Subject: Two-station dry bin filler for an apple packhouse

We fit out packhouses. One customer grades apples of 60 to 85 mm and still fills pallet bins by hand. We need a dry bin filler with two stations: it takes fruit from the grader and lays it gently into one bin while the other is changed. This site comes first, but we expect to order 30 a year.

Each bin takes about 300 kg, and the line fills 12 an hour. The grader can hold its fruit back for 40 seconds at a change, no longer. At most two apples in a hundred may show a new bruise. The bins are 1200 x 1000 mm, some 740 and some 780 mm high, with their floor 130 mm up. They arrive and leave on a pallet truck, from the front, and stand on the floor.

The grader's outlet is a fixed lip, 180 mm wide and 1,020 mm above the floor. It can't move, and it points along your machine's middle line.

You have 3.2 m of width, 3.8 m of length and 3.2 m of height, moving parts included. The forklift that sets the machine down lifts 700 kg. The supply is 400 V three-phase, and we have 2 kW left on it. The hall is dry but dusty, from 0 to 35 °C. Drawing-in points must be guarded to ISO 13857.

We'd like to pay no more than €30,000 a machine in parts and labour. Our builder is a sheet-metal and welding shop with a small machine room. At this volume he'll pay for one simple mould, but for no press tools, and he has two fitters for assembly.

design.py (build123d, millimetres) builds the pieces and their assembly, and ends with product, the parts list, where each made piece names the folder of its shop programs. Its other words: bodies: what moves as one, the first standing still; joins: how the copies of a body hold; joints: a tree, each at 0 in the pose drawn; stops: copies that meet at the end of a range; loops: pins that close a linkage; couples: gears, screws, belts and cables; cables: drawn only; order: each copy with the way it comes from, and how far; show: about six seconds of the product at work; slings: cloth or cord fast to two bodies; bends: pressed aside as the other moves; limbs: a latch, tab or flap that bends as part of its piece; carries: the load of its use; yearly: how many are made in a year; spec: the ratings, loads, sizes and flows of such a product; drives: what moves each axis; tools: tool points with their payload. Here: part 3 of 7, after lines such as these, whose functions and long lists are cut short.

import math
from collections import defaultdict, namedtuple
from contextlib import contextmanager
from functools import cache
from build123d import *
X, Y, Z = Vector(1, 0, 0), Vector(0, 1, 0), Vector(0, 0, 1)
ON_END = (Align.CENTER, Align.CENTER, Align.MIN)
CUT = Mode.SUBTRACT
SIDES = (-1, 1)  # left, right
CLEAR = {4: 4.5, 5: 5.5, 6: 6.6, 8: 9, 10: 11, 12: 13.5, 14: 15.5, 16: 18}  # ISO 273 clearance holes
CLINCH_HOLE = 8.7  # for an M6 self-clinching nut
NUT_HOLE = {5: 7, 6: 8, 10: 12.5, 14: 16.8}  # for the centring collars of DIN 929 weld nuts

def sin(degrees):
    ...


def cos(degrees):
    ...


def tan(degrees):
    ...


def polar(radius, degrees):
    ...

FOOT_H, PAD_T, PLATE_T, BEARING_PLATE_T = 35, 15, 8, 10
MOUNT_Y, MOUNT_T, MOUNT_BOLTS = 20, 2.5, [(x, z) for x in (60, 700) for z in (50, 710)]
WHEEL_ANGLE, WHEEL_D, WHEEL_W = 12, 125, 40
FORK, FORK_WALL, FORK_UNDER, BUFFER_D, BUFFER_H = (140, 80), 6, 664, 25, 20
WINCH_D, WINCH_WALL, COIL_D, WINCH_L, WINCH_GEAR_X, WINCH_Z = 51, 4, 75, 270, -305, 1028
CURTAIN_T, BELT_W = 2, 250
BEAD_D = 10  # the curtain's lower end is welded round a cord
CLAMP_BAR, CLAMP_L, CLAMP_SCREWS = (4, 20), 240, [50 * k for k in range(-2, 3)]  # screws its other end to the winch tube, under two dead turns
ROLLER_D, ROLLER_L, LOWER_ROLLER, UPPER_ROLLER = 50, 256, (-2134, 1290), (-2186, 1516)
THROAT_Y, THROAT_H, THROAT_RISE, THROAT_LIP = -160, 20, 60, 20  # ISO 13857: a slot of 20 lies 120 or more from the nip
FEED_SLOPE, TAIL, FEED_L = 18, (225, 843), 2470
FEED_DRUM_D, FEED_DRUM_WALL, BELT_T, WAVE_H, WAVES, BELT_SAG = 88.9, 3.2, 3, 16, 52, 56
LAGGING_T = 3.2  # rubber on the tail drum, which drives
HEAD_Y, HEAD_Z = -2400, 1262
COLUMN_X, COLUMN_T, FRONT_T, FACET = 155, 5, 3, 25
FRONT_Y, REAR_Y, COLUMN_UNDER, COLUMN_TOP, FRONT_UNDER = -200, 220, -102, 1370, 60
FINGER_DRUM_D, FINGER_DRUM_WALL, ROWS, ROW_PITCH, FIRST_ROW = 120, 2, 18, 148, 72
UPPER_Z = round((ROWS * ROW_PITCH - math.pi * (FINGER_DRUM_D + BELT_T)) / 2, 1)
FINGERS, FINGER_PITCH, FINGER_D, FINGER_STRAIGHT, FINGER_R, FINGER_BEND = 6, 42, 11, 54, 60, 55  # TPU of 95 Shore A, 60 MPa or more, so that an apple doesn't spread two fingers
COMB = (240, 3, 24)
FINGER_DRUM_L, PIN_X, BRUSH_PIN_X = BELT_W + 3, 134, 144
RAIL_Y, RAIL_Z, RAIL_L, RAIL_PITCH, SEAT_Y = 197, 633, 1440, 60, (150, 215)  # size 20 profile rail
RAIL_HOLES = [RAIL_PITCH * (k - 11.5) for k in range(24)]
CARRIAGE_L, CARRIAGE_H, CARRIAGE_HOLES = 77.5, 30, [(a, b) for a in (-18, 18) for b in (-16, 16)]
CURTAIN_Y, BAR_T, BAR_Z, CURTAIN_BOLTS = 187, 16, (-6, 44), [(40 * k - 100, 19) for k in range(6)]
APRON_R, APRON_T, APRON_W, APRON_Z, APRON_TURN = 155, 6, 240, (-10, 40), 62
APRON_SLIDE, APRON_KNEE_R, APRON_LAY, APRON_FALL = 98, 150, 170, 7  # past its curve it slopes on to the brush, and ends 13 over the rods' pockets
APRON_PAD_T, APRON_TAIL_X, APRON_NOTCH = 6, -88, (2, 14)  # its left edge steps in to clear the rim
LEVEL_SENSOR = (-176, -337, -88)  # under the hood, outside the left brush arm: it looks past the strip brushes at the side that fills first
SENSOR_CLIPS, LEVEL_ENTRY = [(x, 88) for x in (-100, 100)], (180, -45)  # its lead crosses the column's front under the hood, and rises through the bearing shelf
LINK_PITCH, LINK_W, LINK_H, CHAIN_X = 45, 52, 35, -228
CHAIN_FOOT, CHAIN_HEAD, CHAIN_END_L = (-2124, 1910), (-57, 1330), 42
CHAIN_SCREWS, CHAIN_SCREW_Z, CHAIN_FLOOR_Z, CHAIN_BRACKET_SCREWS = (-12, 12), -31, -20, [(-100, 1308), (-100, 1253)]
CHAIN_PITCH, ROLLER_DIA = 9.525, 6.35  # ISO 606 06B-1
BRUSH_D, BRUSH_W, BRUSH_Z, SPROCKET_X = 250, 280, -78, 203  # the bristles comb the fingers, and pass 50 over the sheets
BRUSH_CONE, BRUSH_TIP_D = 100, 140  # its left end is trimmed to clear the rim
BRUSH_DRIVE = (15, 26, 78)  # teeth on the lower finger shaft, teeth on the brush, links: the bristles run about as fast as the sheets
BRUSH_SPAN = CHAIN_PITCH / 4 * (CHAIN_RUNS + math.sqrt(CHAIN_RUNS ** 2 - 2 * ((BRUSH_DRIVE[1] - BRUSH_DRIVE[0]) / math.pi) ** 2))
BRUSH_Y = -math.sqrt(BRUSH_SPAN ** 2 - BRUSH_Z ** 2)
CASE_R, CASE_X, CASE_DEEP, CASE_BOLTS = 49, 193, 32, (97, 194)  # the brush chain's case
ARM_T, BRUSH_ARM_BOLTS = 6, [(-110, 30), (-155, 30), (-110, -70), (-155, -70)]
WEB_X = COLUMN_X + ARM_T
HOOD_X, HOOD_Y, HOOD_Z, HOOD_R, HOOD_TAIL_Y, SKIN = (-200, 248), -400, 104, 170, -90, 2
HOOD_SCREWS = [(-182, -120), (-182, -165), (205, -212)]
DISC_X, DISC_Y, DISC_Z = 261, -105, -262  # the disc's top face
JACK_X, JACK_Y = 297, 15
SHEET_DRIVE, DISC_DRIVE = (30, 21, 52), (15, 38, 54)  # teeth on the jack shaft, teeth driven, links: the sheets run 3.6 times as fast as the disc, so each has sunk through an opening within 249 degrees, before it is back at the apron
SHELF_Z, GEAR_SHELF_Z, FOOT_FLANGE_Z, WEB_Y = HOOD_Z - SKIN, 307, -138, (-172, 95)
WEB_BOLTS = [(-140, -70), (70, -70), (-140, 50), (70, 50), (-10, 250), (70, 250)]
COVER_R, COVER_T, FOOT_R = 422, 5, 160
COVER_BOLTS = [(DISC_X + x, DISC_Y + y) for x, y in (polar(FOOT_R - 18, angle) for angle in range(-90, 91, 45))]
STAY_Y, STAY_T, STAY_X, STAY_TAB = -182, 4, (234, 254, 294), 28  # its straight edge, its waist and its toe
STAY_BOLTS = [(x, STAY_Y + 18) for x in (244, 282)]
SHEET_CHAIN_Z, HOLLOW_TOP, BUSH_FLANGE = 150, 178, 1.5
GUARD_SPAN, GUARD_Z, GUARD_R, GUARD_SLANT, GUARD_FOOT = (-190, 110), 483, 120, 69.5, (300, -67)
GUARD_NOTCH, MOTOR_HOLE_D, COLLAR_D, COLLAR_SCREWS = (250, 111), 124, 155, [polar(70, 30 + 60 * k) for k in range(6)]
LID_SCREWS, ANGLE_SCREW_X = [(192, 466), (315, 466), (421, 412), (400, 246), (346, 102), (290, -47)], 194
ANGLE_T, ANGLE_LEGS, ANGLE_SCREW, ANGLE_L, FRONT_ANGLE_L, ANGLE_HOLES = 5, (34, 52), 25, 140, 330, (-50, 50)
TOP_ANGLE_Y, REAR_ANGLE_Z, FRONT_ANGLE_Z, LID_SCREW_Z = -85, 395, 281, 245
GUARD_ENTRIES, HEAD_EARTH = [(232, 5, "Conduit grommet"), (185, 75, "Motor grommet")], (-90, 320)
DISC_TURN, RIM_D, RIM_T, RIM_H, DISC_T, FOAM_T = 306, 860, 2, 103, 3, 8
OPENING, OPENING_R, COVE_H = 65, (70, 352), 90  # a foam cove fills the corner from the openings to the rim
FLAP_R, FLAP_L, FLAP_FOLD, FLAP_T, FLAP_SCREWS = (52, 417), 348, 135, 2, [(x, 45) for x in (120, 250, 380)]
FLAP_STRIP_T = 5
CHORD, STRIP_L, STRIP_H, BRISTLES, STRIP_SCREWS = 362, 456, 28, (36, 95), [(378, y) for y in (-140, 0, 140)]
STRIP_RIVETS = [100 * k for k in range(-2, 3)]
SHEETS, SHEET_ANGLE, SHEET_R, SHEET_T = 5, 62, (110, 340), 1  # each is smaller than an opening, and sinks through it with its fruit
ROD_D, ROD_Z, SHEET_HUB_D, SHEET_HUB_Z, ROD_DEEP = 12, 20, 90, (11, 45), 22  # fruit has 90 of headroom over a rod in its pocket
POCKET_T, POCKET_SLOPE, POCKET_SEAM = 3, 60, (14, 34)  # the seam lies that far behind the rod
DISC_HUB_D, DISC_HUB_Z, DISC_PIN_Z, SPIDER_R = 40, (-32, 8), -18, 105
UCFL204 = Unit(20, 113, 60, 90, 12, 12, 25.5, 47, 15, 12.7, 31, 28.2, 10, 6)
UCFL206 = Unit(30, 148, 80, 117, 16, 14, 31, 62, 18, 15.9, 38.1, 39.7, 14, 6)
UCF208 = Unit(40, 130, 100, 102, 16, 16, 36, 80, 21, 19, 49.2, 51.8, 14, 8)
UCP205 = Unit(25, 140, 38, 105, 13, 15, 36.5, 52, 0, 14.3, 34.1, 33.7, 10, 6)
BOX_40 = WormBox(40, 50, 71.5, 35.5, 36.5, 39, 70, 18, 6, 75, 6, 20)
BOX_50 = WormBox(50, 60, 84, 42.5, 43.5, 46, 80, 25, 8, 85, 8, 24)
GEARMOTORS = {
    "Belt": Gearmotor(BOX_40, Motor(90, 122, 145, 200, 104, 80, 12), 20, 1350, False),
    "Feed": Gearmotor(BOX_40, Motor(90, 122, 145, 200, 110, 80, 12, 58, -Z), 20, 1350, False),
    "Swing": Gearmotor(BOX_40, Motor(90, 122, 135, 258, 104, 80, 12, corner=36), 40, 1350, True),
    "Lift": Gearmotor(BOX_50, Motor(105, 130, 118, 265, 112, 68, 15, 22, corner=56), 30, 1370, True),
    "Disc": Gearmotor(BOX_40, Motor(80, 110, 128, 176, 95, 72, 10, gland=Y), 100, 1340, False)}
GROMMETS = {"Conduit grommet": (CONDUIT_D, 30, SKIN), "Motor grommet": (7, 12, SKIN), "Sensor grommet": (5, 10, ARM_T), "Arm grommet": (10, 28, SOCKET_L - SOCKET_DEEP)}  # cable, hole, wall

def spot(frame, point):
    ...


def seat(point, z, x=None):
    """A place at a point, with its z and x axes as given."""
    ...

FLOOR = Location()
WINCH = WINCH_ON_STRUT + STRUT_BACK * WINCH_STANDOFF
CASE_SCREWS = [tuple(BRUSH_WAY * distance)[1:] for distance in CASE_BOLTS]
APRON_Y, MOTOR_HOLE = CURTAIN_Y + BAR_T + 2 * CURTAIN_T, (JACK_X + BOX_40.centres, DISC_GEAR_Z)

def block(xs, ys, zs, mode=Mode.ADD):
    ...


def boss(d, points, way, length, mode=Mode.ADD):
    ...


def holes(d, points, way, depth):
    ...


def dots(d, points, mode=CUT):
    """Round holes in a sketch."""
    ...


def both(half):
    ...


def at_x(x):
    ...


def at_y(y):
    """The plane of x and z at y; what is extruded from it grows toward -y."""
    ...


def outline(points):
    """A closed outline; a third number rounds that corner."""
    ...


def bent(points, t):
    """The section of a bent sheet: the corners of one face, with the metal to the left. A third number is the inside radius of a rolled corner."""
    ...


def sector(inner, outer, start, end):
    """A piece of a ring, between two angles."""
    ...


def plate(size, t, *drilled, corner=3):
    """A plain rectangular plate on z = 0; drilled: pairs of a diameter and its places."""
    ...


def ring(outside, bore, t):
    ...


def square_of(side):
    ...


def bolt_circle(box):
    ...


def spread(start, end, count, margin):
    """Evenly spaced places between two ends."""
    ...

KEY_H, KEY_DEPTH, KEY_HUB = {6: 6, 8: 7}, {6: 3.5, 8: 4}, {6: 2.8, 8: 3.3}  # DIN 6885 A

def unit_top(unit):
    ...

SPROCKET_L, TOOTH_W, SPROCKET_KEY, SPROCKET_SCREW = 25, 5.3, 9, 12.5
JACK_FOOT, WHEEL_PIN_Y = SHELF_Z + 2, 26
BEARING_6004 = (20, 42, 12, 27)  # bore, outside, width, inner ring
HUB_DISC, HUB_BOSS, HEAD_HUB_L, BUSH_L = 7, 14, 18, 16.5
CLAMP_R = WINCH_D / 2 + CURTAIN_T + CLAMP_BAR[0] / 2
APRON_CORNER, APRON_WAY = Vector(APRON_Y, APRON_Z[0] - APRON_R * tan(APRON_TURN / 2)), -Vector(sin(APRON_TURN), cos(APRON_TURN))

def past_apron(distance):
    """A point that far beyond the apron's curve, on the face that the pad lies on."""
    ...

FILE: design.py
def apron_layer(top, t, above):
    """The apron's plate, or the pad above it, from a height on the curtain bar."""
    knee = past_apron(APRON_SLIDE)
    line = [(APRON_Y, top), (APRON_CORNER.X, APRON_CORNER.Y, APRON_R - t * above), (*knee, APRON_KNEE_R - t * above), (knee[0] - APRON_LAY * cos(APRON_FALL), knee[1] - APRON_LAY * sin(APRON_FALL))]
    with BuildPart() as part:
        with BuildSketch(at_x(-APRON_W / 2)):
            add(bent(line[::-1] if above else line, t))
        extrude(amount=APRON_W)
        with BuildSketch(Plane((0, *past_apron(0)), x_dir=X, z_dir=X.cross(Vector(0, APRON_WAY.X, APRON_WAY.Y)))):
            Polygon((-APRON_W / 2, APRON_NOTCH[0]), (APRON_TAIL_X, APRON_NOTCH[1]), (APRON_TAIL_X, APRON_SLIDE + APRON_LAY), (-APRON_W / 2, APRON_SLIDE + APRON_LAY), align=None)
        extrude(amount=APRON_LAY, both=True, mode=CUT)
    return part.part


def make_apron():  # clamps the curtain's end, and leads the fruit round the lower drum and under the brush, which brakes it
    with BuildPart() as part:
        add(apron_layer(APRON_Z[1], APRON_T, False))
        holes(CLEAR[6], [(x, APRON_Y, z) for x, z in CURTAIN_BOLTS], Y, APRON_T)
    return part.part


def make_apron_pad():  # closed-cell foam, bonded to the apron all over
    return apron_layer(APRON_Z[0], APRON_PAD_T, True)


FINGER_ROOT = COMB[1]

FINGER_TIP = (FINGER_ROOT + FINGER_STRAIGHT + FINGER_R * sin(FINGER_BEND), FINGER_R * (1 - cos(FINGER_BEND)))


def make_finger_comb():
    """A row of fingers on its strip: y points away from the belt, and the tips curl toward +z."""
    with BuildPart() as finger:
        with BuildLine(Plane.YZ):
            stem = Line((FINGER_ROOT / 2, 0), (FINGER_ROOT + FINGER_STRAIGHT, 0))
            TangentArc(stem @ 1, FINGER_TIP, tangent=stem % 1)
        with BuildSketch(at_y(FINGER_ROOT / 2)):
            Circle(FINGER_D / 2)
        sweep()
        fillet(finger.faces().filter_by(GeomType.PLANE).sort_by(Axis.Y)[-1].edges(), 4)
    with BuildPart() as part:
        with BuildSketch(at_x(-COMB[0] / 2)):
            Polygon((0, -COMB[2] / 2), (COMB[1] - 1, -COMB[2] / 2), (COMB[1], -FINGER_D / 2 - 1), (COMB[1], FINGER_D / 2 + 1), (COMB[1] - 1, COMB[2] / 2), (0, COMB[2] / 2), align=None)
        extrude(amount=COMB[0])
        with GridLocations(FINGER_PITCH, 1, FINGERS, 1):
            add(finger.part)
    return part.part


# ---------------------------------------------------------------- brush hood, drive bracket and guard

BRUSH_BOLTS = [(BRUSH_Y + y, BRUSH_Z) for y in both(UCFL204.bolts / 2)]


def brush_arm(rear, front):
    """An arm's outline, from the column's side to beyond the brush's bearing."""
    under = BRUSH_Z - UCFL204.width / 2
    return outline([(rear, COLUMN_UNDER), (BRUSH_Y + 45, under, 10), (front, under, 10), (front, -30, 10), (-215, FRONT_UNDER), (rear, FRONT_UNDER)])


def make_left_brush_arm():
    with BuildPart() as part:
        with BuildSketch(at_y(HOOD_TAIL_Y)):
            add(bent([(-COLUMN_X, COLUMN_UNDER), (-COLUMN_X, SHELF_Z), (HOOD_X[0] + 4, SHELF_Z)], ARM_T))
        extrude(amount=100)
        with BuildSketch(at_x(-WEB_X)):
            add(brush_arm(HOOD_TAIL_Y - 100, LEVEL_SENSOR[1] - 21))
        extrude(amount=ARM_T)
        holes(26, [(-WEB_X, BRUSH_Y, BRUSH_Z)], X, ARM_T)
        holes(NUT_HOLE[10], [(-WEB_X, *bolt) for bolt in BRUSH_BOLTS], X, ARM_T)
        holes(CLEAR[6], [(-WEB_X, *bolt) for bolt in BRUSH_ARM_BOLTS], X, ARM_T)
        holes(6, [(*screw, SHELF_Z) for screw in HOOD_SCREWS[:2]], -Z, ARM_T)
    return part.part


def make_right_brush_arm():
    with BuildPart() as part:
        with BuildSketch(at_x(0)):
            add(brush_arm(WEB_Y[0], BRUSH_Y - 62))
            dots(26, [(BRUSH_Y, BRUSH_Z)])
            dots(NUT_HOLE[10], BRUSH_BOLTS)
            dots(6, CASE_SCREWS[1:])
        extrude(amount=ARM_T)
    return part.part


def case_plate(*drilled):
    """A side of the brush chain's case: x runs from the lower finger shaft to the brush."""
    with BuildPart() as part:
        with BuildSketch():
            with Locations((BRUSH_SPAN / 2, 0)):
                SlotCenterToCenter(BRUSH_SPAN, 2 * CASE_R)
            for d, places in ((CLEAR[6], CASE_BOLTS), *drilled):
                dots(d, [(x, 0) for x in places])
        extrude(amount=SKIN)
    return part.part


def make_case_back():
    return case_plate((32, (0, BRUSH_SPAN)))


def make_case_face():
    return case_plate()


def make_case_band():
    with BuildPart() as part:
        with BuildSketch():
            with Locations((BRUSH_SPAN / 2, 0)):
                SlotCenterToCenter(BRUSH_SPAN, 2 * CASE_R)
                SlotCenterToCenter(BRUSH_SPAN, 2 * (CASE_R - SKIN), mode=CUT)
                Rectangle(1, CASE_R, align=(Align.CENTER, Align.MIN), mode=CUT)  # the band's ends
        extrude(amount=CASE_DEEP)
    return part.part


SHAFT_BOLTS = [(DISC_X + x, DISC_Y) for x in both(UCFL206.bolts / 2)]
JACK_UNIT_BOLTS = [(JACK_X + x, JACK_Y) for x in both(UCFL204.bolts / 2)]


def make_drive_bracket():
    root, shoulder = COLUMN_X + 24, (DISC_X + FOOT_R, DISC_Y + FOOT_R * tan(33))
    with BuildPart() as part:
        with BuildSketch(at_y(WEB_Y[1])):
            add(bent([(345, GEAR_SHELF_Z), (COLUMN_X, GEAR_SHELF_Z), (COLUMN_X, FOOT_FLANGE_Z), (root, FOOT_FLANGE_Z)], ARM_T))
        extrude(amount=WEB_Y[1] - WEB_Y[0])
        with BuildSketch(Plane.XY.offset(FOOT_FLANGE_Z)):
            add(outline([(root, DISC_Y - FOOT_R, 8), (DISC_X + FOOT_R, DISC_Y - FOOT_R, FOOT_R), (*shoulder, FOOT_R), (shoulder[0] - (WEB_Y[1] - shoulder[1]) / tan(24), WEB_Y[1], 20), (root, WEB_Y[1])]))
        extrude(amount=ARM_T)
        block((COLUMN_X, 345), (WEB_Y[0], -35), (SHELF_Z + 12, GEAR_SHELF_Z), CUT)  # room for the motor
        with BuildSketch(Plane.XY.offset(GEAR_SHELF_Z)):
            with Locations((JACK_X, JACK_Y)):
                dots(CLEAR[6], bolt_circle(BOX_40), Mode.ADD)
                with Locations((40, 0)):
                    SlotCenterToCenter(80, 34)  # the jack shaft goes in from the side
        extrude(amount=-ARM_T, mode=CUT)
        with BuildSketch(Plane.XY.offset(FOOT_FLANGE_Z)):
            dots(38, [(DISC_X, DISC_Y)], Mode.ADD)
            dots(NUT_HOLE[14], SHAFT_BOLTS, Mode.ADD)
            dots(CLEAR[6], COVER_BOLTS, Mode.ADD)
            dots(6, STAY_BOLTS, Mode.ADD)
        extrude(amount=ARM_T, mode=CUT)
        holes(26, [(COLUMN_X, 0, 0)], X, ARM_T)
        holes(NUT_HOLE[10], [(COLUMN_X, 0, z) for z in both(UCFL204.bolts / 2)], X, ARM_T)
        holes(CLEAR[6], [(COLUMN_X, *bolt) for bolt in WEB_BOLTS], X, ARM_T)
        holes(6, [(COLUMN_X, *CASE_SCREWS[0])], X, ARM_T)
    return part.part


def make_bearing_shelf():  # it also floors the room of the two level chains
    with BuildPart() as part:
        with BuildSketch():
            add(outline([(WEB_X, 106), (WEB_X, -226, 5), (240, -226, 5), (240, -183, 5), (356, -183, 3), (356, 106, 3)]))
            dots(38, [(DISC_X, DISC_Y)])
            dots(NUT_HOLE[14], SHAFT_BOLTS)
            dots(26, [(JACK_X, JACK_Y)])
            dots(NUT_HOLE[10], JACK_UNIT_BOLTS)
            dots(6, HOOD_SCREWS[2:])
            dots(GROMMETS["Sensor grommet"][1], [LEVEL_ENTRY])
            dots(CLEAR[6], STAY_BOLTS[:1])
        extrude(amount=ARM_T)
    return part.part


def make_bracket_stay():
    """Ties the bearing shelf to the bracket's foot, beside the brush chain's case."""
    (edge, waist, toe), low, high = STAY_X, FOOT_FLANGE_Z + ARM_T, SHELF_Z - ARM_T
    with BuildPart() as part:
        with BuildSketch(at_x(edge)):
            add(bent([(STAY_Y + STAY_TAB, high), (STAY_Y, high), (STAY_Y, low), (STAY_Y + STAY_TAB, low)], STAY_T))
        extrude(amount=toe - edge)
        with BuildSketch(at_y(STAY_Y + STAY_TAB)):
            add(outline([(waist, high), (waist, low + 50, 110), (toe, low + 12), (toe, high)]))
        extrude(amount=STAY_TAB, mode=CUT)
        holes(6, [(*STAY_BOLTS[0], high)], -Z, STAY_T)
        holes(CLEAR[6], [(*bolt, low) for bolt in STAY_BOLTS], Z, STAY_T)
    return part.part


def make_cover_disc():
    with BuildPart() as part:
        with BuildSketch():
            dots(2 * COVER_R, [(DISC_X, DISC_Y)], Mode.ADD)
            add(outline([(-200, -380), (COLUMN_X - 5, -380, 20), (COLUMN_X - 5, CURTAIN_Y, 20), (COLUMN_X + 15, REAR_Y, 20), (COLUMN_X + 15, COVER_R), (-200, COVER_R)]), mode=CUT)  # fingers and brush dip through here, and the lower roller at the top of the lift
            dots(38, [(DISC_X, DISC_Y)])
            dots(28, SHAFT_BOLTS)
            dots(6, COVER_BOLTS)  # flush studs leave the fruit a smooth roof
        extrude(amount=COVER_T)
    return part.part


def make_hood():
    with BuildPart() as part:
        with BuildSketch(at_x(HOOD_X[0])):
            add(bent([(HOOD_TAIL_Y, HOOD_Z), (HOOD_Y, HOOD_Z, HOOD_R), (HOOD_Y, -HOOD_Z)], SKIN))
        extrude(amount=HOOD_X[1] - HOOD_X[0])
        with BuildSketch(Plane.XY.offset(HOOD_Z)):
            edge = COLUMN_X + 2
            Polygon((-edge, HOOD_TAIL_Y), (-edge, FRONT_Y + FACET - 1), (FACET - edge + 1, FRONT_Y - 2), (HOOD_X[1], FRONT_Y - 2), (HOOD_X[1], HOOD_TAIL_Y), align=None)
            dots(CLEAR[6], HOOD_SCREWS, Mode.ADD)
        extrude(amount=-SKIN, mode=CUT)
    return part.part


def hood_cheek(*rear):
    with BuildPart() as part:
        with BuildSketch(at_x(0)):
            add(outline([(HOOD_Y + SKIN, SHELF_Z, HOOD_R), (HOOD_Y + SKIN, -HOOD_Z), *rear]))
        extrude(amount=SKIN)
    return part.part


def make_left_hood_cheek():
    return hood_cheek((HOOD_TAIL_Y - 25, -HOOD_Z), (HOOD_TAIL_Y, -65), (HOOD_TAIL_Y, SHELF_Z))


def make_right_hood_cheek():
    return hood_cheek((-290, -HOOD_Z), (FRONT_Y - 2, SHELF_Z))


def guard_line(inset):
    """The guard's top, its round shoulder and its slant, that far inside its skin."""
    x, z = GUARD_FOOT[0] - inset / sin(GUARD_SLANT), GUARD_FOOT[1]
    top = GUARD_Z - inset
    return [(x, z), (x + (top - z) / tan(GUARD_SLANT), top, GUARD_R + SKIN - inset), (COLUMN_X + 1, top)]


GUARD_ANGLES = [seat((COLUMN_X, TOP_ANGLE_Y, GUARD_Z - SKIN), Y, X), seat((COLUMN_X, GUARD_SPAN[1] - SKIN, REAR_ANGLE_Z), -Z, X), seat((COLUMN_X, GUARD_SPAN[0], FRONT_ANGLE_Z), Z, X)]


def make_guard_shell():
    foot, shoulder, end = guard_line(0)
    with BuildPart() as part:
        with BuildSketch(at_y(GUARD_SPAN[1])):
            add(bent([foot, (*shoulder[:2], GUARD_R), end], SKIN))
        extrude(amount=GUARD_SPAN[1] - GUARD_SPAN[0])
        holes(CLEAR[5], [(ANGLE_SCREW_X, TOP_ANGLE_Y + y, GUARD_Z) for y in ANGLE_HOLES], -Z, SKIN)
        for x, y, grommet in GUARD_ENTRIES:  # keyholes: the guard comes off and leaves its cables behind
            bore, hole, _ = GROMMETS[grommet]
            holes(hole, [(x, y, GUARD_Z)], -Z, SKIN)
            block((COLUMN_X, x), (y - bore / 2 - 0.5, y + bore / 2 + 0.5), (GUARD_Z - SKIN, GUARD_Z), CUT)
    return part.part


def make_guard_back():
    with BuildPart() as part:
        with BuildSketch(at_y(SKIN)):
            add(outline([*guard_line(SKIN), (COLUMN_X + 1, GUARD_FOOT[1])]))
            dots(CLEAR[5], [(ANGLE_SCREW_X, REAR_ANGLE_Z + z) for z in ANGLE_HOLES])
        extrude(amount=SKIN)
    return part.part


def make_guard_frame():  # carries the lid's threads
    with BuildPart() as part:
        with BuildSketch(at_y(ANGLE_T)):
            add(outline(guard_line(SKIN) + guard_line(30)[::-1]))
            dots(5, LID_SCREWS)
        extrude(amount=ANGLE_T)
    return part.part


def make_guard_lid():
    with BuildPart() as part:
        with BuildSketch(at_y(0)):
            add(outline([*guard_line(0), (COLUMN_X + 1, GUARD_NOTCH[1]), (*GUARD_NOTCH, 12), (GUARD_NOTCH[0], GUARD_FOOT[1], 5)]))
            with Locations(MOTOR_HOLE):
                Circle(MOTOR_HOLE_D / 2, mode=CUT)
                dots(CLEAR[4], COLLAR_SCREWS)
            dots(CLEAR[5], [*LID_SCREWS, (ANGLE_SCREW_X, LID_SCREW_Z)])
        extrude(amount=SKIN)
    return part.part


def make_motor_collar():  # shuts the gap round the motor's cowl
    with BuildPart() as part:
        add(ring(COLLAR_D, GEARMOTORS["Disc"].motor.fins + 6, SKIN))
        holes(CLEAR[4], [(*screw, 0) for screw in COLLAR_SCREWS], Z, SKIN)
    return part.part


def guard_angle(length, tapped):
    with BuildPart() as part:
        with BuildSketch(Plane.XY.offset(-length / 2)):
            add(bent([(0, ANGLE_LEGS[0]), (0, 0), (ANGLE_LEGS[1], 0)], ANGLE_T))
        extrude(amount=length)
        holes(5, [(ANGLE_SCREW_X - COLUMN_X, 0, z) for z in tapped], Y, ANGLE_T)
        holes(CLEAR[5], [(0, ANGLE_SCREW, z) for z in ANGLE_HOLES], X, ANGLE_T)
    return part.part


def make_guard_angle():
    return guard_angle(ANGLE_L, ANGLE_HOLES)


def make_front_angle():  # also shuts the slot between lid and column
    return guard_angle(FRONT_ANGLE_L, [LID_SCREW_Z - FRONT_ANGLE_Z])


# ---------------------------------------------------------------- distributor

HALVES = [Rot(0, 0, 0), Rot(0, 0, 180)]
CHORD_TURN = Rot(0, 0, -OPENING / 2)


def disc_face(radius, bore):
    """The disc's outline with its two openings."""
    with BuildSketch() as opening:
        add(sector(*OPENING_R, -OPENING, 0))
        fillet(opening.vertices(), 10)
    with BuildSketch() as face:
        Circle(radius)
        Circle(bore / 2, mode=CUT)
        with Locations(*HALVES):
            add(opening.sketch, mode=CUT)
    return face.sketch


DISC_SCREWS = [spot(half * turn, (*screw, 0)) for half in HALVES for turn, screws in ((FLOOR, FLAP_SCREWS), (CHORD_TURN, STRIP_SCREWS)) for screw in screws]


def make_disc():
    with BuildPart() as part:
        with BuildSketch(Plane.XY.offset(-DISC_T)):
            add(disc_face(RIM_D / 2 - RIM_T - 0.2, DISC_HUB_D + 0.4))
            dots(NUT_HOLE[6], DISC_SCREWS)
        extrude(amount=DISC_T)
    return part.part


def make_disc_spider():  # stiffens the disc round its hub
    with BuildPart() as part:
        extrude(disc_face(SPIDER_R, DISC_HUB_D + 0.4), amount=PLATE_T)
    return part.part


def make_disc_pad():  # closed-cell foam with a smooth skin, on which the sheets slide
    with BuildPart() as part:
        with BuildSketch():
            add(disc_face(RIM_D / 2 - RIM_T - 6, 2 * SPIDER_R + 6))
            dots(15, DISC_SCREWS)
        extrude(amount=FOAM_T)
    return part.part


def make_rim():
    with BuildPart() as part:
        with BuildSketch(Plane.XY.offset(-DISC_T)):
            add(sector(RIM_D / 2 - RIM_T, RIM_D / 2, 90.01, 449.99))  # the seam is welded
        extrude(amount=RIM_H)
    return part.part


def make_flap():
    with BuildPart() as part:
        with BuildSketch(at_x(FLAP_R[0])):
            add(bent([(60, -DISC_T), (2, -DISC_T, 22), (2, -FLAP_L)], FLAP_T))
        extrude(amount=FLAP_R[1] - FLAP_R[0])
        holes(CLEAR[6], [(*screw, -DISC_T) for screw in FLAP_SCREWS], -Z, FLAP_T)
    return part.part


def make_flap_strip():
    return plate((FLAP_SCREWS[2][0] - FLAP_SCREWS[0][0] + 50, 25), FLAP_STRIP_T, (CLEAR[6], [(x - FLAP_SCREWS[1][0], 0) for x, _ in FLAP_SCREWS]))


def make_sheet_pocket():
    """Quilted coated cloth, folded round a rod along x, which it pads; two rows of stitches go through both its legs and the sheet between them."""
    rod, end, upper = ROD_D / 2, -POCKET_SEAM[1], SHEET_T - ROD_D / 2
    leave = polar(rod, 90 + POCKET_SLOPE)
    with BuildPart() as part:
        with BuildSketch(at_x(SHEET_R[0])):
            add(sector(rod, rod + POCKET_T, -90, 90 + POCKET_SLOPE))
            add(bent([(0, -rod), (end, -rod)], POCKET_T))
            add(bent([(end, upper), (leave[0] - (leave[1] - upper) / tan(POCKET_SLOPE), upper), leave], POCKET_T))
        extrude(amount=SHEET_R[1] - SHEET_R[0])
    return part.part


def make_sector_sheet():
    """Coated cloth, sewn into its pocket; it trails on the disc's pad."""
    seam, floor, (start, end) = -ROD_D / 2, FOAM_T - ROD_Z, POCKET_SEAM
    behind = -end - 20
    with BuildPart() as part:
        with BuildSketch(at_x(SHEET_R[0])):
            add(bent([(behind, floor), (behind + 5, floor, 4), (-end - 4, seam, 4), (-start, seam)], SHEET_T))
        extrude(amount=SHEET_R[1] - SHEET_R[0])
        with BuildSketch(Plane.XY.offset(floor)):
            add(sector(*[math.hypot(radius, behind) for radius in SHEET_R], -SHEET_ANGLE, 0))
            Rectangle(3 * SHEET_R[1], -2 * behind, mode=CUT)
        extrude(amount=SHEET_T)
    return part.part


# ---------------------------------------------------------------- bought: fasteners

HEXAGON = {4: (7, 2.8, 3.2), 5: (8, 3.5, 4.7), 6: (10, 4, 5.2), 8: (13, 5.3, 6.8), 10: (16, 6.4, 8.4), 12: (18, 7.5, 10.8), 14: (21, 8.8, 12.8)}  # across flats, ISO 4017 head, ISO 4032 nut
BUTTON_HEAD = {4: (7.6, 2.2, 2.5), 5: (9.5, 2.75, 3), 6: (10.5, 3.3, 4)}  # ISO 7380: across, high, key
CAP_HEAD = {5: (8.5, 4)}  # ISO 4762: across, key
SUNK_HEAD = {5: (11.2, 3)}  # ISO 10642: across, key
THIN_NUT = {12: (18, 6), 16: (24, 8)}  # ISO 4035
WELD_NUT = {5: (10, 3.3, 0.7), 6: (11, 4.25, 0.75), 10: (17, 6.85, 1.15), 14: (22, 9.2, 1.8)}  # DIN 929: across flats, high, collar
LOCK_WASHER, BONDED_SEAL, WASHER_T = {6: (11, 6.4), 12: (20.5, 13)}, {6: (11, 6.7), 8: (14, 8.7)}, 1  # outside, bore; the first to DIN 6798 A
LARGE_WASHERS = {"Large washer": (18, 6.4, 1.6), "Track washer": (30, 10.5, 2.5)}  # ISO 7093, M6 and M10
STUDS, PIN_L = {"Stud": (4, 12), "Stud M6": (6, 25), "Stud M8": (8, 20), "Cover stud": (6, 18)}, 40  # pressed into sheet, with flush heads


def hexagon(across, start, height, mode=Mode.ADD):
    with BuildSketch(Plane.XY.offset(start), mode=Mode.PRIVATE) as section:
        RegularPolygon(across / 2, 6, major_radius=False)
    extrude(section.sketch, amount=height, mode=mode)


def shank(d, length):
    boss(d, [(0, 0, 0)], -Z, length)


@cache
def make_bolt(d, length):
    with BuildPart() as part:
        shank(d, length)
        hexagon(HEXAGON[d][0], 0, HEXAGON[d][1])
    return part.part


@cache
def make_button_screw(d, length):
    across, high, key = BUTTON_HEAD[d]
    with BuildPart() as part:
        with BuildSketch(Plane.XZ):
            add(outline([(0, -length), (d / 2, -length), (d / 2, 0), (across / 2, 0), (across / 2, high, 0.75 * high), (0, high)]))
        revolve(axis=Axis.Z)
        hexagon(key, high / 2, high, CUT)
    return part.part


@cache
def make_cap_screw(d, length):
    with BuildPart() as part:
        shank(d, length)
        boss(CAP_HEAD[d][0], [(0, 0, 0)], Z, d)
        hexagon(CAP_HEAD[d][1], d / 2, d, CUT)
    return part.part


@cache
def make_sunk_screw(d, length):
    across, key = SUNK_HEAD[d]
    with BuildPart() as part:
        with BuildSketch(Plane.XZ):
            add(outline([(0, -length), (d / 2, -length), (d / 2, (d - across) / 2), (across / 2, 0), (0, 0)]))
        revolve(axis=Axis.Z)
        hexagon(key, -d / 2, d, CUT)
    return part.part


@cache
def make_set_screw(d, length):
    with BuildPart() as part:
        shank(d, length)
        hexagon(d / 2, -d / 3, d, CUT)
    return part.part


def nut(d, across, high):
    with BuildPart() as part:
        hexagon(across, 0, high)
        holes(d, [(0, 0, 0)], Z, high)
    return part.part


@cache
def make_nut(d):
    return nut(d, HEXAGON[d][0], HEXAGON[d][2])


@cache
def make_thin_nut(d):
    return nut(d, *THIN_NUT[d])


@cache
def make_weld_nut(d):
    across, high, collar = WELD_NUT[d]
    with BuildPart() as part:
        hexagon(across, 0, high)
        shank(NUT_HOLE[d] - 0.08, collar)
        holes(d, [(0, 0, high)], -Z, high + collar)
    return part.part


@cache
def make_lock_washer(d):
    return ring(*LOCK_WASHER[d], WASHER_T)


@cache
def make_bonded_seal(d):
    return ring(*BONDED_SEAL[d], WASHER_T)


@cache
def make_clinch_nut():
    with BuildPart() as part:
        boss(11, [(0, 0, 0)], Z, 4)
        shank(CLINCH_HOLE, 0.9)
        holes(6, [(0, 0, 4)], -Z, 5)
    return part.part


@cache
def make_clinch_standoff():
    return ring(CLINCH_HOLE, 6, SKIN + THROAT_H)


@cache
def make_large_washer(name):
    return ring(*LARGE_WASHERS[name])


@cache
def make_stud(name):
    d, length = STUDS[name]
    with BuildPart() as part:
        boss(d, [(0, 0, 0)], Z, length)
    return part.part


@cache
def make_spring_pin(d=6, length=PIN_L):
    with BuildPart() as part:
        Cylinder(d / 2, length)
        Cylinder(0.3 * d, length, mode=CUT)
        block((0, d / 2), both(0.4), both(length / 2), CUT)
    return part.part


@cache
def make_key(wide, long):
    with BuildPart() as part:
        with BuildSketch(at_x(0)):
            SlotOverall(long, wide, rotation=90)
        extrude(amount=KEY_H[wide])
    return part.part


# ---------------------------------------------------------------- bought: bearings and guides

UNITS = {"UCFL204": UCFL204, "UCFL206": UCFL206, "UCF208": UCF208, "UCP205": UCP205}
RUNNING = 0.05


def unit_bolts(unit):
    if unit is UCP205:
        return [(x, unit.flange - unit.hub, 0) for x in both(unit.bolts / 2)]
    return [(x, y, unit.flange) for x, y in (square_of(unit.bolts) if unit is UCF208 else [(x, 0) for x in both(unit.bolts / 2)])]


def grub_z(unit):
    return unit_top(unit) - 0.8 * unit.grub


@cache
def make_housing(name):
    """An insert bearing's housing with its outer ring; the shaft is z, and a flange lies on z = 0."""
    unit = UNITS[name]
    low, high = (-11, 11) if unit is UCP205 else (0, unit.hub)
    with BuildPart() as part:
        if unit is UCP205:
            block(both(unit.length / 2), (-unit.hub, unit.flange - unit.hub), both(unit.width / 2))
            block(both(unit.seat / 2 + 4), (-unit.hub, 0), (low, high))
        else:
            with BuildSketch():
                if unit is UCF208:
                    RectangleRounded(unit.length, unit.length, 14)
                else:
                    end, hub = (unit.length - unit.bolts) / 2, unit.width / 2
                    lean = math.degrees(math.asin((hub - end) / (unit.bolts / 2)))
                    tips = [(s * (unit.bolts / 2 + end / sin(lean)), 0, end) for s in SIDES]
                    add(outline([tips[0], (0, -hub / cos(lean), hub), tips[1], (0, hub / cos(lean), hub)]))
            extrude(amount=unit.flange)
        boss(unit.seat + 11, [(0, 0, low)], Z, high - low)
        holes(unit.hole, unit_bolts(unit), -Y if unit is UCP205 else -Z, unit.flange)
        holes(unit.rim + 2 * RUNNING, [(0, 0, low)], Z, high - low)
        holes(unit.seat - 6, [(0, 0, high)], -Z, 2)
        holes(unit.rim + 6 + 2 * RUNNING, [(0, 0, unit.middle - 4 - RUNNING)], Z, 8 + 2 * RUNNING)
    return part.part


@cache
def make_insert(name):
    """The inner ring with its balls."""
    unit = UNITS[name]
    with BuildPart() as part:
        boss(unit.rim, [(0, 0, unit.middle - unit.short)], Z, unit.ring)
        boss(unit.rim + 6, [(0, 0, unit.middle - 4)], Z, 8)
        holes(unit.bore, [(0, 0, unit.middle - unit.short)], Z, unit.ring)
        holes(unit.grub, [(0, 0, grub_z(unit))], Y, unit.rim)
    return part.part


BALL_BEARINGS = {"6004": BEARING_6004}


@cache
def make_inner_ring(name):
    bore, _, width, inner = BALL_BEARINGS[name]
    return ring(inner, bore, width)


@cache
def make_outer_ring(name):
    _, outside, width, inner = BALL_BEARINGS[name]
    return ring(outside, inner + 2 * RUNNING, width)


@cache
def make_bush():
    with BuildPart() as part:
        boss(30, [(0, 0, 0)], Z, BUSH_FLANGE)
        boss(23, [(0, 0, BUSH_FLANGE)], -Z, BUSH_L)
        holes(20 + RUNNING, [(0, 0, BUSH_FLANGE)], -Z, BUSH_L)
    return part.part


RAIL_W, RAIL_H, RAIL_GRIP, CARRIAGE_W, CARRIAGE_GAP, CARRIAGE_TAP = 20, 17.5, 9, 44, 4.6, 6


def rail_section(play):
    """x points away from the seat."""
    half = RAIL_W / 2 + play
    flank = [(0, half), (6, half), (8, half - 2.5), (11, half - 2.5), (13, half), (RAIL_H + play, half)]
    return outline([(x, -y) for x, y in flank] + flank[::-1])


@cache
def make_rail():
    with BuildPart() as part:
        extrude(rail_section(0), amount=RAIL_L / 2, both=True)
        holes(6, [(0, 0, z) for z in RAIL_HOLES], X, RAIL_H)
        holes(9.5, [(RAIL_GRIP, 0, z) for z in RAIL_HOLES], X, RAIL_H)
    return part.part


@cache
def make_carriage():
    with BuildPart() as part:
        block((CARRIAGE_GAP, CARRIAGE_H), both(CARRIAGE_W / 2), both(25.25))
        block((CARRIAGE_GAP, CARRIAGE_H - 1), both(CARRIAGE_W / 2 - 0.5), both(CARRIAGE_L / 2))  # end caps and wipers
        extrude(rail_section(RUNNING), amount=CARRIAGE_L, both=True, mode=CUT)
        holes(5, [(CARRIAGE_H, b, a) for a, b in CARRIAGE_HOLES], -X, CARRIAGE_TAP)
    return part.part


FOOT_STUD = 80


@cache
def make_foot_stud():
    with BuildPart() as part:
        boss(16, [(0, 0, -18)], Z, FOOT_STUD + 18)
        hexagon(24, -9, 9)
    return part.part


@cache
def make_foot_base():
    with BuildPart() as part:
        with BuildSketch(Plane.XZ):
            Polygon((0, -FOOT_H), (40, -FOOT_H), (40, 5.2 - FOOT_H), (15, -14), (8, -14), (8, -18), (0, -18), align=None)
        revolve(axis=Axis.Z)
    return part.part


BUFFER_STUD = 6


@cache
def make_buffer():
    with BuildPart() as part:
        boss(BUFFER_D, [(0, 0, 0)], Z, BUFFER_H)
        shank(6, BUFFER_STUD)
    return part.part


@cache
def make_wheel():
    with BuildPart() as part:
        Cylinder(WHEEL_D / 2, WHEEL_W)
        chamfer(part.edges().filter_by(GeomType.CIRCLE), 2)
        for s in SIDES:
            holes(WHEEL_D - 40, [(0, 0, s * 6)], Z * s, WHEEL_W)
        Cylinder(PIN_L / 2, 2 * (WHEEL_PIN_Y + 5))
        Cylinder(10, 2 * (WHEEL_PIN_Y + 5), mode=CUT)
        holes(6, [(-PIN_L / 2, 0, WHEEL_PIN_Y)], X, PIN_L)
    return part.part


# ---------------------------------------------------------------- bought: gearmotors inside

WORM_L, WHEEL_FACE, FAN_T = 44, 18, 12
BOX_CHEEK, BOX_RIM, BOX_RECESS, BOX_FIN, BOX_BARREL = 12, 7, 4, 4, 52


def wheel_radius(box):
    return box.centres - box.worm / 2 - 0.5


@cache
def make_gear_case(kind):
    """z is the hollow shaft, x points to the motor, y to the worm."""
    box, motor = GEARMOTORS[kind][:2]
    middle, high = (box.top - box.half) / 2, box.top + box.half
    lugs = [(x, y) for x in both(box.half - 10) for y in (10 - box.half, box.top - 10)]
    with BuildPart() as part:
        with BuildSketch(Plane.XY.offset(box.side)):
            with Locations((0, middle)):
                RectangleRounded(2 * box.half, high, 8)
            dots(box.screw + 0.5, lugs)
        extrude(amount=-BOX_CHEEK)
        with BuildSketch(Plane.XY.offset(box.side)):
            with Locations((0, middle)):
                Rectangle(2 * (box.half - BOX_RIM), high - 2 * BOX_RIM)
            dots(box.screw + 12, lugs)
        extrude(amount=-BOX_RECESS, mode=CUT)
        mirror(about=Plane.XY)
        for x in spread(*both(box.half), 5, 9):  # cooling fins, from cheek to cheek
            block((x - BOX_FIN / 2, x + BOX_FIN / 2), (1 - box.half, box.top - 1), both(box.side - BOX_CHEEK))
        boss(box.circle + 12, [(0, 0, -box.face)], Z, 2 * box.face)
        boss(BOX_BARREL, [(-box.half - 3, box.centres, 0)], X, box.half + box.flange)
        with Locations(seat((box.half + 1, box.centres, 0), X)):
            Cone(motor.flange / 2 - 14, motor.flange / 2 - 5, box.flange - box.half - 9, align=ON_END)
        boss(motor.flange, [(box.flange, box.centres, 0)], -X, 8)
        holes(box.bore + 12 + 2 * RUNNING, [(0, 0, -box.face)], Z, 2 * box.face)
        holes(2 * wheel_radius(box) + 1, [(0, 0, -WHEEL_FACE / 2 - RUNNING)], Z, WHEEL_FACE + 2 * RUNNING)
        holes(box.worm + 2, [(-WORM_L / 2 - RUNNING, box.centres, 0)], X, WORM_L + 2 * RUNNING)
        holes(motor.shaft + 2 * RUNNING, [(8 - box.half, box.centres, 0)], X, box.half + box.flange)
        for s in SIDES:
            holes(box.screw, [(*p, s * box.face) for p in bolt_circle(box)], -Z * s, 2 * box.screw)
    return part.part


@cache
def make_worm_wheel(kind):
    box = GEARMOTORS[kind].box
    with BuildPart() as part:
        Cylinder(box.bore / 2 + 6, 2 * box.sleeve)
        Cylinder(wheel_radius(box), WHEEL_FACE)
        Cylinder(box.bore / 2, 2 * box.sleeve, mode=CUT)
        block((0, box.bore / 2 + KEY_HUB[box.key]), both(box.key / 2), both(box.sleeve), CUT)
    return part.part


def stator_length(kind):
    return GEARMOTORS[kind].motor.length - (108 if GEARMOTORS[kind].brake else 36)


def motor_gland(kind):
    """Where the cable leaves the terminal box, and which way, in the stator's coordinates."""
    motor = GEARMOTORS[kind].motor
    return Vector(motor.box_top - 20, 0, motor.box_from + motor.box / 2) + motor.gland * (motor.box / 2 + 18), motor.gland


@cache
def make_stator(kind):
    """z runs from the flange to the fan, and the terminal box stands on x."""
    motor = GEARMOTORS[kind].motor
    core, length, (gland, way) = motor.fins / 2 - 9, stator_length(kind), motor_gland(kind)
    with BuildPart() as part:
        boss(motor.flange, [(0, 0, 0)], Z, 10)
        boss(2 * core, [(0, 0, 10)], Z, length - 10)
        with BuildSketch(Plane.XY.offset(24)):
            with PolarLocations(core + 4, 24):
                Rectangle(10, 2.5)
        extrude(amount=motor.cowl_from - 26)
        with BuildSketch(at_x(core - 12)):
            with Locations((0, motor.box_from + motor.box / 2)):
                RectangleRounded(motor.box, motor.box, 8)
        extrude(amount=motor.box_top - core + 12)
        boss(20, [gland], -way, 18)
        holes(motor.shaft + 2 * RUNNING, [(0, 0, 0)], Z, length)
        holes(motor.fins / 2 + 0.6, [(0, 0, 24)], Z, length - 48)
    return part.part


@cache
def make_rotor(kind):
    """With its worm and its fan."""
    box, motor = GEARMOTORS[kind][:2]
    with BuildPart() as part:
        boss(motor.shaft, [(0, 0, 9 - box.half - box.flange)], Z, motor.length + box.half + box.flange - 17)
        boss(box.worm, [(0, 0, -box.flange - WORM_L / 2)], Z, WORM_L)
        boss(motor.fins / 2, [(0, 0, 30)], Z, stator_length(kind) - 60)
        boss(motor.fins - 30, [(0, 0, motor.length - 8 - FAN_T)], Z, 2)
        with BuildSketch(Plane.XY.offset(motor.length - 8 - FAN_T)):
            with PolarLocations(motor.fins / 4 - 7, 7):
                Rectangle(motor.fins / 2 - 20, 2)
        extrude(amount=FAN_T)
    return part.part

@cache
def make_cowl(kind):
    motor = GEARMOTORS[kind].motor
    outer, core = motor.fins / 2, motor.fins / 2 - 9
    with BuildPart() as part:
        for inset, start, mode in ((0, motor.cowl_from, Mode.ADD), (1.5, motor.cowl_from + 4, CUT)):
            with BuildPart(mode=mode) as shell:
                with BuildSketch(Plane.XY.offset(start)):
                    if motor.corner:  # the brake motors' cowls are rounded squares
                        RectangleRounded(motor.fins - 2 * inset, motor.fins - 2 * inset, motor.corner - inset)
                    else:
                        Circle(outer - inset)
                extrude(amount=motor.length - inset - start)
                fillet(shell.edges().group_by(Axis.Z)[-1], 14 - inset)
        holes(2 * core, [(0, 0, motor.cowl_from)], Z, 4)
        with BuildSketch(Plane.XY.offset(motor.length)):
            with Locations(*[(x, y) for x in range(-45, 46, 10) for y in range(-45, 46, 10) if math.hypot(x, y) < outer - 18]):
                Rectangle(7, 7)
        extrude(amount=-1.5, mode=CUT)
    return part.part


@cache
def make_brake(kind):
    motor = GEARMOTORS[kind].motor
    with BuildPart() as part:
        boss(motor.flange - 8, [(0, 0, stator_length(kind))], Z, 42)
        holes(motor.shaft + 1, [(0, 0, stator_length(kind))], Z, 42)
    return part.part


CAP_H, CAP_D, CAP_FLANGE, ENCODER_D, ENCODER_H = 22, 57, 3, 40, 60


def shaft_cap(box):
    with BuildPart() as part:
        with BuildSketch():
            SlotCenterToCenter(box.circle, 18, rotation=45)
            Circle(CAP_D / 2 + 4)
        extrude(amount=CAP_FLANGE)
        boss(CAP_D, [(0, 0, 0)], Z, CAP_H)
        fillet(part.edges().sort_by(Axis.Z)[-1], 5)
        holes(CAP_D - 10, [(0, 0, 0)], Z, CAP_H - 6)
        holes(CLEAR[box.screw], bolt_circle(box)[::2], Z, CAP_FLANGE)
    return part.part


@cache
def make_shaft_cap():
    return shaft_cap(BOX_40)


@cache
def make_encoder():
    with BuildPart() as part:
        add(shaft_cap(BOX_50))
        boss(ENCODER_D, [(0, 0, CAP_H)], Z, ENCODER_H - CAP_H)
        chamfer(part.edges().sort_by(Axis.Z)[-1], 2)
    return part.part


@cache
def make_encoder_magnet():
    return ring(34, CLEAR[6], 3)


# ---------------------------------------------------------------- bought: chains, belts and brushes

SPROCKETS = {  # teeth, bore, hub, grams
    "Sprocket 15": (BRUSH_DRIVE[0], 20, 34, 141), "Keyed sprocket 26": (BRUSH_DRIVE[1], 20, 45, 370),
    "Sprocket 30": (SHEET_DRIVE[0], 20, 45, 530), "Sprocket 21": (SHEET_DRIVE[1], 30, 48, 265), "Sprocket 38": (DISC_DRIVE[1], 20, 45, 600)}
SLIPPING, SLIP_FLANGE = "Sprocket 30", 10  # this one slips on its hub before a rod presses fruit with more than 40 N
JACK_SPAN = math.hypot(JACK_X - DISC_X, JACK_Y - DISC_Y)
CHAINS = {"Brush chain": (*BRUSH_DRIVE, BRUSH_SPAN), "Sheet chain": (*SHEET_DRIVE, JACK_SPAN), "Disc chain": (*DISC_DRIVE, JACK_SPAN)}


def pitch_radius(teeth):
    return CHAIN_PITCH / 2 / sin(180 / teeth)


@cache
def make_sprocket(name):
    """A tooth gap, the keyway and the set screw point along x."""
    teeth, bore, hub, _ = SPROCKETS[name]
    radius, gap = pitch_radius(teeth), ROLLER_DIA / 2 + 0.05
    with BuildPart() as part:
        with BuildSketch(Plane.XY.offset(-TOOTH_W / 2)):
            Circle(radius + 1.9)
            with PolarLocations(radius, teeth):
                add(outline([(-2 * gap, 0, gap), *[(2, s * (2 * gap + 2) * tan(30)) for s in SIDES]]), mode=CUT)
        extrude(amount=TOOTH_W)
        boss(hub, [(0, 0, SPROCKET_L - TOOTH_W / 2)], -Z, SPROCKET_L + SLIP_FLANGE * (name == SLIPPING))
        Cylinder(bore / 2, 2 * SPROCKET_L, mode=CUT)
        holes(6, [(0, 0, SPROCKET_SCREW)], X, hub)
        if bore == 20:
            block((0, bore / 2 + KEY_HUB[6]), both(3), both(SPROCKET_L), CUT)
    return part.part


@cache
def make_chain(name):
    """Round a sprocket at the origin and one along x."""
    small, large, links, span = CHAINS[name]
    r1, r2 = pitch_radius(small), pitch_radius(large)
    leave = 90 + math.degrees(math.asin((r2 - r1) / span))
    off, on = (180 - leave) / 360 * small, links / 2 - leave / 360 * large  # pitches from the first pin to each end of a run
    start, end = Vector(polar(r1, leave)), Vector(polar(r2, leave)) + X * span
    half = [Vector(polar(r1, 180 - 360 * k / small)) if k <= off else X * span + Vector(polar(r2, 360 * (links / 2 - k) / large)) if k >= on else start + (end - start) * ((k - off) / (on - off)) for k in range(links // 2 + 1)]
    pins = half + [Vector(pin.X, -pin.Y) for pin in half[1:-1]]
    with BuildSketch() as plates:
        for grow, mode in ((4.1, Mode.ADD), (-4.1, CUT)):
            dots(2 * (r1 + grow), [(0, 0)], mode)
            dots(2 * (r2 + grow), [(span, 0)], mode)
            a, b = Vector(polar(r1 + grow, leave)), Vector(polar(r2 + grow, leave)) + X * span
            Polygon((a.X, -a.Y), (b.X, -b.Y), (b.X, b.Y), (a.X, a.Y), align=None, mode=mode)
    with BuildPart() as part:
        for z in (-5.4, 2.86):
            extrude(plates.sketch.moved(Pos(0, 0, z)), amount=2.54)
        boss(ROLLER_DIA, [pin - Z * 2.86 for pin in pins], Z, 5.72)
    return part.part


def on_loop(distance, span, radius):
    """A place on a belt round the origin and a drum at z = span: up the front, down the back; y points outward."""
    arc = math.pi * radius
    if distance < span:
        return Pos(0, 0, distance) * Rot(180, 0, 0)
    if distance < span + arc:
        return Pos(0, 0, span) * Rot(180 - math.degrees((distance - span) / radius), 0, 0)
    if distance < 2 * span + arc:
        return Pos(0, 0, 2 * span + arc - distance)
    return Rot(-math.degrees((distance - 2 * span - arc) / radius), 0, 0)


def slack_loop(radius):
    """Round the feed conveyor's drums, with the return run hanging."""
    droop = math.degrees(4 * BELT_SAG / FEED_L)
    tail, head = Vector(polar(radius, droop - 90)), Vector(polar(radius, -90 - droop)) - X * FEED_L
    with BuildSketch() as loop:
        with BuildLine():
            ThreePointArc(tail, (radius, 0), (0, radius))
            Line((0, radius), (-FEED_L, radius))
            ThreePointArc((-FEED_L, radius), (-FEED_L - radius, 0), head)
            ThreePointArc(head, (-FEED_L / 2, -radius - BELT_SAG), tail)
        make_face()
    return loop.sketch


def make_feed_belt():
    wave, outside = 34, FEED_DRUM_D / 2 + BELT_T
    crests = slack_loop(outside + WAVE_H - wave).wire()
    with BuildPart() as part:
        with BuildSketch(at_x(-BELT_W / 2)):
            add(slack_loop(outside))
            dots(2 * wave, [crests @ ((k + 0.5) / WAVES) for k in range(WAVES)], Mode.ADD)
            add(slack_loop(FEED_DRUM_D / 2), mode=CUT)
        extrude(amount=BELT_W)
    return part.part


def make_lagging():
    return ring(FEED_DRUM_D, FEED_DRUM_D - 2 * LAGGING_T, BELT_W)


def make_finger_belt():
    with BuildPart() as part:
        with BuildSketch(at_x(-BELT_W / 2)):
            with Locations((0, UPPER_Z / 2)):
                SlotCenterToCenter(UPPER_Z, FINGER_DRUM_D + 2 * BELT_T, rotation=90)
                SlotCenterToCenter(UPPER_Z, FINGER_DRUM_D, rotation=90, mode=CUT)
        extrude(amount=BELT_W)
    return part.part


def curtain_line():
    """From the winch, under the lower roller, over the upper one, down to the column's foot, and round the curtain bar."""
    winch, radius, coil = Vector(WINCH.Y, WINCH.Z), ROLLER_D / 2, -COIL_D / 2
    reach = Vector(LOWER_ROLLER) - winch
    way = reach.normalized().rotate(Axis.Z, -math.degrees(math.asin((coil - radius) / reach.length)))
    start, back, front, top = winch + Z.cross(way) * coil, LOWER_ROLLER[0] - radius, HEAD_Y + CURTAIN_Y, UPPER_ROLLER[1] + radius + CURTAIN_T
    foot = [(y, HEAD_Z + BAR_Z[0] - CURTAIN_T, BAR_T / 2) for y in (front, HEAD_Y + APRON_Y)]
    return [(start.X, start.Y), (back, start.Y + (back - start.X) * way.Y / way.X, radius), (back, top, radius), (front, top, radius), *foot, (HEAD_Y + APRON_Y, HEAD_Z + APRON_Z[1] + BEAD_D / 2 + 0.5)]


def make_curtain():
    line = curtain_line()
    with BuildPart() as part:
        with BuildSketch(at_x(-BELT_W / 2)):
            add(bent(line, CURTAIN_T))
            dots(COIL_D, [(WINCH.Y, WINCH.Z)], Mode.ADD)
            dots(WINCH_D, [(WINCH.Y, WINCH.Z)])
            with Locations((WINCH.Y, WINCH.Z + CLAMP_R)):
                SlotOverall(*CLAMP_BAR[::-1], mode=CUT)  # the turns lie over the clamp bar
            dots(BEAD_D, [(line[-1][0] - CURTAIN_T / 2, line[-1][1])], Mode.ADD)
        extrude(amount=BELT_W)
        holes(CLEAR[5] + 1, [WINCH + X * x for x in CLAMP_SCREWS], Z, CLAMP_R)
        holes(CLEAR[6], [(x, HEAD_Y + APRON_Y, HEAD_Z + z) for x, z in CURTAIN_BOLTS], -Y, CURTAIN_T)
    return part.part


def make_cove():
    with BuildPart() as part:
        with BuildSketch(Plane.XZ):
            Polygon((OPENING_R[1], FOAM_T), (RIM_D / 2 - RIM_T, FOAM_T), (RIM_D / 2 - RIM_T, FOAM_T + COVE_H), (RIM_D / 2 - RIM_T - 3, FOAM_T + COVE_H), (OPENING_R[1], FOAM_T + 3), align=None)
        revolve(axis=Axis.Z)
    return part.part


@cache
def make_rod_sleeve():  # stretched over a rod's root, it pads it and keeps its sheet out over the openings
    return ring(ROD_D + 4, ROD_D - 0.5, SHEET_R[0] - SHEET_HUB_D / 2)


def make_roller_brush():
    with BuildPart() as part:
        with BuildSketch(Plane.XY.offset(-BRUSH_W / 2)):
            Polygon(*[polar(BRUSH_D / 2 if k % 3 else 28, 5 * k) for k in range(72)], align=None)  # rows of bristles
        extrude(amount=BRUSH_W)
        with BuildSketch(Plane.XZ):
            Polygon((BRUSH_TIP_D / 2, -BRUSH_W / 2), (BRUSH_D, -BRUSH_W / 2), (BRUSH_D - BRUSH_TIP_D / 2, 2 * BRUSH_CONE - BRUSH_W / 2), align=None)
        revolve(axis=Axis.Z, mode=CUT)
        Cylinder(PIN_L / 2, 2 * (BRUSH_PIN_X + 6))
        Cylinder(10, 2 * (BRUSH_PIN_X + 6), mode=CUT)
        holes(6, [(-PIN_L / 2, 0, BRUSH_PIN_X)], X, PIN_L)
    return part.part


STRIP_T = 3


@cache
def make_brush_back():
    with BuildPart() as part:
        block((CHORD - 5, CHORD + STRIP_T), both(STRIP_L / 2 - 3), (-DISC_T - STRIP_H, -DISC_T))
        block((CHORD, CHORD + 27), both(STRIP_SCREWS[-1][1] + 20), (-DISC_T - STRIP_T, -DISC_T))
        boss(8, [(CHORD + STRIP_T, y, -DISC_T - STRIP_H / 2) for y in STRIP_RIVETS], X, 1.5)
        add(make_bristles(), mode=CUT)
        holes(CLEAR[6], [(*screw, -DISC_T) for screw in STRIP_SCREWS], -Z, STRIP_T)
    return part.part


@cache
def make_bristles():
    root, (out, down) = -DISC_T - STRIP_H, BRISTLES
    with BuildPart() as part:
        with BuildSketch(at_y(STRIP_L / 2 - 4)):
            Polygon((CHORD - 4, root + 12), (CHORD - 4, root), (CHORD + out - 10, root - down), (CHORD + out, root - down + 3), (CHORD + 2, root), (CHORD + 2, root + 12), align=None)
        extrude(amount=STRIP_L - 8)
    return part.part


LINK_PIN, LINK_PLATE, LINK_PLAY, CHAIN_END_FLOOR = 10, 3, 0.3, 7


def chain_cheeks(knuckle, toward, outer):
    """A link's two side plates from a pin toward its middle: the outer ones have holes, the inner ones pins."""
    face = LINK_W / 2 - (0 if outer else LINK_PLATE + LINK_PLAY)
    for s in SIDES:
        boss(LINK_H, [(s * face, knuckle, 0)], -X * s, LINK_PLATE)
        block((s * face, s * (face - LINK_PLATE)), (knuckle, toward), both(LINK_H / 2))
        boss(LINK_PIN + LINK_PLAY * outer, [(s * LINK_W / 2, knuckle, 0)], -X * s, LINK_PLATE + LINK_PLAY, CUT if outer else Mode.ADD)


def chain_middle(ys):
    for s in SIDES:
        block((s * LINK_W / 2, s * (LINK_W / 2 - 2 * LINK_PLATE - LINK_PLAY)), ys, both(LINK_H / 2))


@cache
def make_chain_link():
    middle = (LINK_H / 2 + 0.5, LINK_PITCH - LINK_H / 2 - 0.5)
    with BuildPart() as part:
        chain_middle(middle)
        chain_cheeks(0, middle[0], True)
        chain_cheeks(LINK_PITCH, middle[1], False)
        for s in SIDES:
            block(both(LINK_W / 2 - 2 * LINK_PLATE - LINK_PLAY), (middle[0] - 5, middle[1] + 5), (s * LINK_H / 2, s * (LINK_H / 2 - LINK_PLATE)))
    return part.part


def make_chain_end(outer):
    with BuildPart() as part:
        chain_middle((-CHAIN_END_L, -LINK_H / 2 - 0.5))
        chain_cheeks(0, -LINK_H / 2 - 0.5, outer)
        block(both(LINK_W / 2), (-CHAIN_END_L, CHAIN_FLOOR_Z), (LINK_H / 2 - CHAIN_END_FLOOR, LINK_H / 2))
        holes(5, [(x, CHAIN_SCREW_Z, LINK_H / 2) for x in CHAIN_SCREWS], -Z, CHAIN_END_FLOOR)
    return part.part


# ---------------------------------------------------------------- bought: electrics

GLAND_D, GLAND_H, INLET_SCREWS, ISOLATOR_SCREWS = 25, 30, square_of(56), square_of(48)
DIN_FACE, DIN_H, DIN_W = MOUNT_Y + MOUNT_T, 7.5, 35
